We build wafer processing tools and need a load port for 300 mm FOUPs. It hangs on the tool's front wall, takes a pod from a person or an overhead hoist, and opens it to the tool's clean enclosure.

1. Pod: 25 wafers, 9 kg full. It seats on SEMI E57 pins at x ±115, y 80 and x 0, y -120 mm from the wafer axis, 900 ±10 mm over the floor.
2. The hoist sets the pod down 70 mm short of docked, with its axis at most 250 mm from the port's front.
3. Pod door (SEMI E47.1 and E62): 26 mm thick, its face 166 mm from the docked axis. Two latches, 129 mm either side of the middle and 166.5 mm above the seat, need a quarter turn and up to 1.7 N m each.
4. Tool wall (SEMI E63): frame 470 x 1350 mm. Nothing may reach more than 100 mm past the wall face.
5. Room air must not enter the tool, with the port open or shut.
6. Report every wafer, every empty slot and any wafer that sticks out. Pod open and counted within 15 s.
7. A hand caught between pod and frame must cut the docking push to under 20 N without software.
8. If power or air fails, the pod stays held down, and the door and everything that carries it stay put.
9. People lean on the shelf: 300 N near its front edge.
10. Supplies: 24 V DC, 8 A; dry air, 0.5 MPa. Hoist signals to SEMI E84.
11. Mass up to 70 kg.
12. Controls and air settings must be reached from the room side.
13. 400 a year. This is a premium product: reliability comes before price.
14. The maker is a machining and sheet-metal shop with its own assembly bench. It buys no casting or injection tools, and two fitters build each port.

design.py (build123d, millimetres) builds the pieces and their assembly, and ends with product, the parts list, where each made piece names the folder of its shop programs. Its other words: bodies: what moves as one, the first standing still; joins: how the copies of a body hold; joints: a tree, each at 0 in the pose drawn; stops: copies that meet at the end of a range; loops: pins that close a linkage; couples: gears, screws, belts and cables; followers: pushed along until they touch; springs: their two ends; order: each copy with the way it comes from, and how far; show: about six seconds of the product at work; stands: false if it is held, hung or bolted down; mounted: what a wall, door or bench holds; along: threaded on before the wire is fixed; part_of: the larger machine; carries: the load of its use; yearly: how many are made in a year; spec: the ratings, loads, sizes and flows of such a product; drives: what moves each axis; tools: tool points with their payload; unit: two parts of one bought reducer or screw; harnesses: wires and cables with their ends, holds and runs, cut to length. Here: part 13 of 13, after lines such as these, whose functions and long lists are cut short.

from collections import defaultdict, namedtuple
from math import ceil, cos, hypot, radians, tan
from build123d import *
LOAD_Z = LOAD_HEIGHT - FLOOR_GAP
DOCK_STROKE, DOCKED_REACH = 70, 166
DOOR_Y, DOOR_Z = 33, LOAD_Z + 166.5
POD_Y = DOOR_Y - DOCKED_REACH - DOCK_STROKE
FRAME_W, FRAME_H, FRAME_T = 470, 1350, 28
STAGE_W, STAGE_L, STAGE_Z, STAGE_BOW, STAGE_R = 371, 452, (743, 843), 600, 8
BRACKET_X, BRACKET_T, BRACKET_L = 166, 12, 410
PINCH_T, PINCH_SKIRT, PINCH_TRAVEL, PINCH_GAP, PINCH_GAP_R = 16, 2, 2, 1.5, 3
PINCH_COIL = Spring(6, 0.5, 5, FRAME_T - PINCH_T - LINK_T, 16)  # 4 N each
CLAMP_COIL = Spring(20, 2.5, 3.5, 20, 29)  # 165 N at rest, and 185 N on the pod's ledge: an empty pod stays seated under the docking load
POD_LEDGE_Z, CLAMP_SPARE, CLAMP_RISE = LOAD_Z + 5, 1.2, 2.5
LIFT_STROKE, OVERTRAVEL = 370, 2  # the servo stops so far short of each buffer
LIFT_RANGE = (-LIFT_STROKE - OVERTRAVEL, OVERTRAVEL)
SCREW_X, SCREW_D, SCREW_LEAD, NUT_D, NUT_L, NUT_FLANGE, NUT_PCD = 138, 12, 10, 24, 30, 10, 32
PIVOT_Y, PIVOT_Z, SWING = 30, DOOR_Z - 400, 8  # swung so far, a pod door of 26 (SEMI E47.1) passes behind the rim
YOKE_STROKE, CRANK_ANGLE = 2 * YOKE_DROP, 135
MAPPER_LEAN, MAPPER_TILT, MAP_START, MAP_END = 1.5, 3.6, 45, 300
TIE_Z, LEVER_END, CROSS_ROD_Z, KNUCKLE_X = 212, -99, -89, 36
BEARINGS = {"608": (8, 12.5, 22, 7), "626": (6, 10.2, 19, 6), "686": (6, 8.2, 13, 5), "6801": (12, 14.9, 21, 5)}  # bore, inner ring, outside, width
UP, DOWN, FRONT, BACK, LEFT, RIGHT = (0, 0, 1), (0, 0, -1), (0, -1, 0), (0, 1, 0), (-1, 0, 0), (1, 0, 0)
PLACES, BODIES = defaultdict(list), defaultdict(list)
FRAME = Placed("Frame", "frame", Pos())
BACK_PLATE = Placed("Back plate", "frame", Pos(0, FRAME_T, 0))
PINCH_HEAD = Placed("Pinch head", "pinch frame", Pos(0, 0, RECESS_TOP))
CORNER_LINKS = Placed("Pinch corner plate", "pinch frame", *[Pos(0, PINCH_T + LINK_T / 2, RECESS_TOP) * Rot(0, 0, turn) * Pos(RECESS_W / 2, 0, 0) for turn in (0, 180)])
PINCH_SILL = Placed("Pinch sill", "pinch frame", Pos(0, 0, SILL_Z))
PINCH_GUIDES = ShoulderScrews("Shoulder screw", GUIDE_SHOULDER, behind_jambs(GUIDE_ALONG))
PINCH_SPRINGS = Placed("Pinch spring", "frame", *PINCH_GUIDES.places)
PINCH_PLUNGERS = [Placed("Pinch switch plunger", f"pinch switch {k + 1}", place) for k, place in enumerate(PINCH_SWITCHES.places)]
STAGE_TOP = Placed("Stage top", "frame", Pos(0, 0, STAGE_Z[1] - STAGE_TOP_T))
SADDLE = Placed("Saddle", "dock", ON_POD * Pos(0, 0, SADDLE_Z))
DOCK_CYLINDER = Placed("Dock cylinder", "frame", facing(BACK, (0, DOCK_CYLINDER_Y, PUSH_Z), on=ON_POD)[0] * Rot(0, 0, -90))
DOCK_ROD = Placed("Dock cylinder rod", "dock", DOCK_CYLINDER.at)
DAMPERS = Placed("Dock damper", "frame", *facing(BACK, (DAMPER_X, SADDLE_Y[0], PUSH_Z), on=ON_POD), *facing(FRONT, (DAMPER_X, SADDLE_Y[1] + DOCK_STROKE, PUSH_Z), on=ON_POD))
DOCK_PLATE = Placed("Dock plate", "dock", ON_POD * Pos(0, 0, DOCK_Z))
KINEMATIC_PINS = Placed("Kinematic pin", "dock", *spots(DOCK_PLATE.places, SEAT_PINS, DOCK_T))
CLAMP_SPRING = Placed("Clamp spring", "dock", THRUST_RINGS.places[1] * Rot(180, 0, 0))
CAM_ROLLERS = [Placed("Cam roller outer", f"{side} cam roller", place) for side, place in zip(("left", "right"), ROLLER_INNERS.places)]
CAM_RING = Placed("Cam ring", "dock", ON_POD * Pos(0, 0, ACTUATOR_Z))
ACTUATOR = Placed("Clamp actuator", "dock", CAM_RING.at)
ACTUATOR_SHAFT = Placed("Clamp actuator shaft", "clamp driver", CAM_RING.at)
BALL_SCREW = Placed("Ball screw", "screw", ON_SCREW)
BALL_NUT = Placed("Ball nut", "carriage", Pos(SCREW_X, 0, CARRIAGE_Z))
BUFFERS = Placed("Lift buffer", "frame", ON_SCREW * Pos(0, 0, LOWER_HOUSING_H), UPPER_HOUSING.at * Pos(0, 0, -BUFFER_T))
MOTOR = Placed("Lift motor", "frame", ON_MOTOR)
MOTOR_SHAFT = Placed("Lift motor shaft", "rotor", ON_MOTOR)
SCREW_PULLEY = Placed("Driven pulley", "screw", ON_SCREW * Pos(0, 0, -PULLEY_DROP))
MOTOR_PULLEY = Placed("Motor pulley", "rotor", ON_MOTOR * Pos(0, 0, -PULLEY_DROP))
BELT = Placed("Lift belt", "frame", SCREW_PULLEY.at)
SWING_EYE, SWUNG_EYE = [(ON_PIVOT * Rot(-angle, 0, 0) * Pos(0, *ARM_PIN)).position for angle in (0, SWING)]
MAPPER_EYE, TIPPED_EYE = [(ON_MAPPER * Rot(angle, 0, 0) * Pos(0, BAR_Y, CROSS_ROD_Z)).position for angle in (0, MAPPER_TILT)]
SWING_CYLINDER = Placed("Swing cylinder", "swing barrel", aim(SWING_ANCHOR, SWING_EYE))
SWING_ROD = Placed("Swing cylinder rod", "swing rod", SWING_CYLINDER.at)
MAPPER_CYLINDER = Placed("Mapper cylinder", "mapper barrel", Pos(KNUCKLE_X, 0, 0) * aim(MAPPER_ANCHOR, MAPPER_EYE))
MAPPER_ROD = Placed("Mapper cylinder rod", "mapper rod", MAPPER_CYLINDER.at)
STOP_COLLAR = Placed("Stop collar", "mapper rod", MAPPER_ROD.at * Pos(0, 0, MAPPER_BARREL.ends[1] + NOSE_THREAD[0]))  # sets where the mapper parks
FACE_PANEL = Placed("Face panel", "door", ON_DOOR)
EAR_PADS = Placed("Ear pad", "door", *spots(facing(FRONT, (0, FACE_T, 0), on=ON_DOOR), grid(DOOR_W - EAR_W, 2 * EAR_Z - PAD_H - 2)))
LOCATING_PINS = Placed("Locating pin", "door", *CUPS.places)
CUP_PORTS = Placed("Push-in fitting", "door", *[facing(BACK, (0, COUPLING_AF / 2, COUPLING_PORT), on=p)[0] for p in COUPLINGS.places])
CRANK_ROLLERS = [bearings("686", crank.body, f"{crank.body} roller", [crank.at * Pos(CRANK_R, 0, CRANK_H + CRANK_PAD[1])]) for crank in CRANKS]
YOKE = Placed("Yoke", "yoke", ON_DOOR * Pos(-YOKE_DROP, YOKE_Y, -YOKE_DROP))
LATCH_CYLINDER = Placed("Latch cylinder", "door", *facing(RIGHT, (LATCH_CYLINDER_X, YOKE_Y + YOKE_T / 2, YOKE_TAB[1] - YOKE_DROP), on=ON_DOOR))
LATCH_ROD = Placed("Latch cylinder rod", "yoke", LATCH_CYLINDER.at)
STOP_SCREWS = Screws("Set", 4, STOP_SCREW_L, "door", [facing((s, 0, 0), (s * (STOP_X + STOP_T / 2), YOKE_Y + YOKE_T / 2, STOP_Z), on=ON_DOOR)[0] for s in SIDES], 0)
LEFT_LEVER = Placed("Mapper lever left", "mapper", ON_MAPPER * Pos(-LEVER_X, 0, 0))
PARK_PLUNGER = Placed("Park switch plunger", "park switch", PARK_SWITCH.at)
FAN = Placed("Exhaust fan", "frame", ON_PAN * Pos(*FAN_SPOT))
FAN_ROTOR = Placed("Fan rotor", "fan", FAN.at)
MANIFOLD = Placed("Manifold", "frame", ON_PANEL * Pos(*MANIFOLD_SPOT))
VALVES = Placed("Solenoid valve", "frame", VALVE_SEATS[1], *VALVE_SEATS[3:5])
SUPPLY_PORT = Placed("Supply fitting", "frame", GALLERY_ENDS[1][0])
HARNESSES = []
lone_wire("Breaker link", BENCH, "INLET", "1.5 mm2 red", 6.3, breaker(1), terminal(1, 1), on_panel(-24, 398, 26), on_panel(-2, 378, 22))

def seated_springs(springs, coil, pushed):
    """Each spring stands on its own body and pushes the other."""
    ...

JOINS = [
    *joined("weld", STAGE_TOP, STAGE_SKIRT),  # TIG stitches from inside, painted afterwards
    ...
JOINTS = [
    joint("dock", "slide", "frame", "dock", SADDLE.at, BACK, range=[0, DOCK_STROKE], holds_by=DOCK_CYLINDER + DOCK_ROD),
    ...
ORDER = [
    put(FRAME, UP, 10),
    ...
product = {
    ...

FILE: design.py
    "bodies": BODIES,
    "joins": JOINS,
    "joints": JOINTS,
    "stops": [
        {"joint": "dock", "at": 0, "between": [SADDLE[0], DAMPERS[0]]},
        {"joint": "dock", "at": DOCK_STROKE, "between": [SADDLE[0], DAMPERS[1]]},
        *[{"joint": "lift", "at": end, "between": [BALL_NUT[0], buffer]} for end, buffer in zip(LIFT_RANGE, BUFFERS)],
        {"joint": "door swing", "at": 0, "between": [EAR_PADS[0], BACK_PLATE[0]]},
        {"joint": "mapper tilt", "at": 0, "between": STOP_COLLAR + MAPPER_CYLINDER},
        {"joint": "latch", "at": 0, "between": [YOKE[0], STOP_SCREWS[0]]},
        {"joint": "latch", "at": YOKE_STROKE, "between": [YOKE[0], STOP_SCREWS[1]]},
        {"joint": "pinch frame", "at": 0, "between": [CORNER_LINKS[0], PINCH_GUIDES[3]]},
        {"joint": "pinch frame", "at": PINCH_TRAVEL, "between": PINCH_HEAD + BACK_PLATE},
    ],
    "loops": [
        {"between": ["swing rod", "door"], "at": SWING_EYE, "axis": RIGHT},
        {"between": ["mapper rod", "mapper"], "at": MAPPER_EYE + Vector(KNUCKLE_X, 0, 0), "axis": RIGHT},
        *[{"type": "slot", "between": ["yoke", outer.body], "at": (outer.at * Pos(0, 0, BEARINGS["686"][3] / 2)).position, "axis": BACK, "along": UP} for _, outer in CRANK_ROLLERS],
    ],
    "couples": [
        {"follows": "lift screw", "drive": "lift", "ratio": -360 / SCREW_LEAD, "between": BALL_SCREW + BALL_NUT, "unit": True},
        {"follows": "lift motor", "drive": "lift screw", "between": MOTOR_PULLEY + SCREW_PULLEY, "belt": BELT[0]},
    ],
    "followers": [
        {"joint": "clamp pull", "between": CAM_ROLLERS[0] + CAM_RING, "toward": -1},
        {"joint": "park switch", "between": PARK_PLUNGER + LEFT_LEVER, "toward": -1},
        *[{"joint": plunger.body, "between": [*plunger, plate], "toward": -1} for plunger, plate in zip(PINCH_PLUNGERS, (PINCH_SILL[0], CORNER_LINKS[1], PINCH_SILL[0], CORNER_LINKS[0]))],
    ],
    "springs": [*seated_springs(CLAMP_SPRING, CLAMP_COIL, "clamp"), *seated_springs(PINCH_SPRINGS, PINCH_COIL, "pinch frame")],
    # Air drives are rated on their weaker stroke at 0.5 MPa and peak at 0.6; the lift at 0.32 N m x 2 on the screw, at 85%.
    "drives": [
        {"joint": "dock", "by": DOCK_CYLINDER + DOCK_ROD, "rated": 86, "peak": 104, "speed": 70, "brake": True},
        {"joint": "clamp turn", "by": ACTUATOR + ACTUATOR_SHAFT, "rated": 1.45, "peak": 1.76, "speed": 180, "brake": False},
        {"joint": "latch", "by": LATCH_CYLINDER + LATCH_ROD, "rated": 205, "peak": 207, "speed": 80, "brake": False},  # through its reducer
        {"joint": "door swing", "by": SWING_CYLINDER + SWING_ROD, "rated": 21, "peak": 25, "speed": 8, "brake": True},
        {"joint": "mapper tilt", "by": MAPPER_CYLINDER + MAPPER_ROD, "rated": 7.6, "peak": 9, "speed": 8, "brake": False},
        {"joint": "lift", "by": MOTOR + MOTOR_SHAFT, "rated": 340, "peak": 680, "speed": 250, "brake": True},
        {"joint": "fan", "by": FAN + FAN_ROTOR, "rated": 0.003, "peak": 0.005, "speed": 18000, "brake": False},
    ],
    "tools": [{"on": DOCK_PLATE[0], "at": [0, POD_Y, LOAD_Z], "payload_kg": 9}, {"on": FACE_PANEL[0], "at": [0, DOOR_Y, DOOR_Z], "payload_kg": 1.2}],
    # Supply: 24 V DC, 6.3 A at most, from the tool by the power inlet (1 plus, 2 minus, 3 earth; 1.5 mm2). Plus goes through the 8 A breaker
    # to the bridged terminals 1 to 3, minus to 4 to 6. The stop relay's coil lies between terminals 1 and 4; it joins terminal 2 to 7 and 8
    # while the cover switch and the tool's stop loop (terminal 9, host pins 4 and 9) are closed. No wire is under 1 mm2 ahead of the next fuse.
    #   Servo drive, 5.3 A: terminals 7 and 6; 1.5 mm2 (Drive feed). Its enable, pulses and RS-232: controller; 7 x 0.14, screened (Servo link).
    #   Lift motor, 100 W, 5.5 A, and its brake, 0.3 A: drive; 6 x 0.75, screened (Motor). Its encoder: 8 x 0.14, screened pairs (Encoder).
    #   Controller, 0.8 A from terminal 3 (fuse 1.5 A) and 0.2 A from terminal 8 (fuse 0.5 A): 1 mm2 (Controller feed). It feeds all below.
    #   Stop relay's second contact and its loop, cover switch, 50 mA: 0.5 mm2 (Relay signals, Cover switch).
    #   Fourteen valve solenoids, 17 mA each, on the 0.5 A fuse: AWG26 (Valve loom). Fan, 0.1 A: AWG26, parted by a plug (Fan, Fan extension).
    #   Pressure and vacuum switches, 50 mA as all sensors: their own leads, 3 x 0.14. So the lift's two forks and the window's amplifier (Lift sensors).
    #   Dock's two forks, 3 x 0.14; by M8 plugs three placement switches, 2 x 0.14, presence sensor, 3 x 0.14, and clamp switches, 4 x 0.14 (Stage).
    #   Carriage's sensor board, 0.15 A, fuse 0.2 A: 8 x 0.14 (Lift loop). On it the park switch, the mapper's reed and two swing reeds, 2 x 0.14
    #     (Carriage switches), and both channels of the mapper's amplifier, 3 x 0.14. Four fibres go to the fingers, two more to the window's heads.
    #   Door's sensor board, fuse 0.2 A: 4 x 0.14, parted by an M8 plug on the carriage (Lift loop, Door). On it two reeds, 2 x 0.14 (Latch switches).
    #   Lamp board, 0.2 A at 5 V: five AWG26 in the frame's left duct (Frame).
    #   Pinch switches, 20 mA: AWG22 (Frame). Four in series feed the docking solenoid; when one opens, the valve fills both sides, which
    #     leaves 14 N, and the controller undocks.
    #   Hoist socket (SEMI E84): seven inputs and five outputs on opto-couplers, and an isolated 24 V, 4 W; 26 x 0.08, pin for pin (Interface).
    #   Host socket: RS-232 on pins 2, 3 and 5, and the stop loop; 5 x 0.14, screened (Interface).
    # Earth: from the inlet to the three earth terminals; from these 2.5 mm2 to the frame, 1.5 to the drive, and 1 mm2 each to the dock plate (Stage)
    # and to the carriage (Lift loop); from the carriage one lead to the mapper's left lever, and one up the arm to the door's face and body.
    # Air, 0.5 MPa: inlet, shut-off valve, filter regulator, manifold, in tube of 6; from there tube of 4.
    # Valves from the left: ejector, latch, swing, mapper, clamp, dock, rod locks.
    # The rod locks of dock and door are freed only while these move, and set by their springs when current or air fails.
    # When the stop relay drops, they set, the lift brakes, and the valves of latch, mapper and clamp close, so that all stop where they are.
    # The clamp's spring keeps the pod down, and the ejector's valve stays put.
    "harnesses": HARNESSES,
    "order": ORDER,
    "show": [
        {"light": True, "seconds": 0.3},
        {"move": {"clamp turn": 90}, "seconds": 0.5},
        {"move": {"dock": DOCK_STROKE}, "seconds": 1},
        {"move": {"latch": YOKE_STROKE}, "seconds": 0.5},
        {"move": {"door swing": SWING}, "seconds": 1},
        {"move": {"lift": -MAP_START}, "seconds": 0.4},
        {"move": {"mapper tilt": MAPPER_TILT}, "seconds": 0.4},
        {"move": {"lift": -MAP_END, "fan": 1800}, "seconds": 1.8, "steady": True},
        {"move": {"mapper tilt": 0}, "seconds": 0.4},
        {"move": {"lift": -LIFT_STROKE}, "seconds": 0.5},
    ],
    "carries": [{"on": KINEMATIC_PINS, "newtons": 90}],
    "spec": {
        "size": [FRAME_W, 548, FRAME_H],
        "grams": 60000,
        "wafer": 300,
        "volts": 24,
        "watts": 150,
        "bar": 5,
        "range_c": [15, 30],
        "work": [
            {"drive": "latch", "by": "fluid", "out": "left key", "travel": 90, "newtons": 3400, "rated": 205},  # both latches of the pod's door, at 1.7 N m each
            {"drive": "clamp turn", "by": "fluid", "out": "clamp pull", "travel": CLAMP_RISE, "newtons": 50, "rated": 1450},  # a head that sticks, on top of its spring's 210 N
        ],
        "loads": [
            {"joint": "left key", "newton_metres": 1.7},
            {"on": STAGE_TOP[0], "newtons": 300, "way": DOWN, "at": [0, -BRACKET_L, STAGE_Z[1]]},  # an operator leans on the stage
            {"on": FACE_PANEL[0], "newtons": 60, "way": BACK, "at": [0, DOOR_Y, DOOR_Z]},  # the pod's door presses the seal and the cups
            {"in": MANIFOLD[0], "bar": 7},
        ],
        "flows": [
            {"of": "air", "bar": 5, "in": (SUPPLY_PORT.at * Pos(0, 0, 8)).position, "out": (VALVES.at * Pos(0, 0, -2)).position, "bore": 2},
            *[{"of": "vacuum", "bar": 0.8, "in": (pin * Pos(3, 0, -0.5)).position, "out": (port * Pos(0, 0, 8)).position, "bore": 1} for pin, port in zip(LOCATING_PINS.places, CUP_PORTS.places)],
        ],
        "mates": [[DOCK_PLATE[0], "load port"], [FACE_PANEL[0], "port door"]],
    },
}
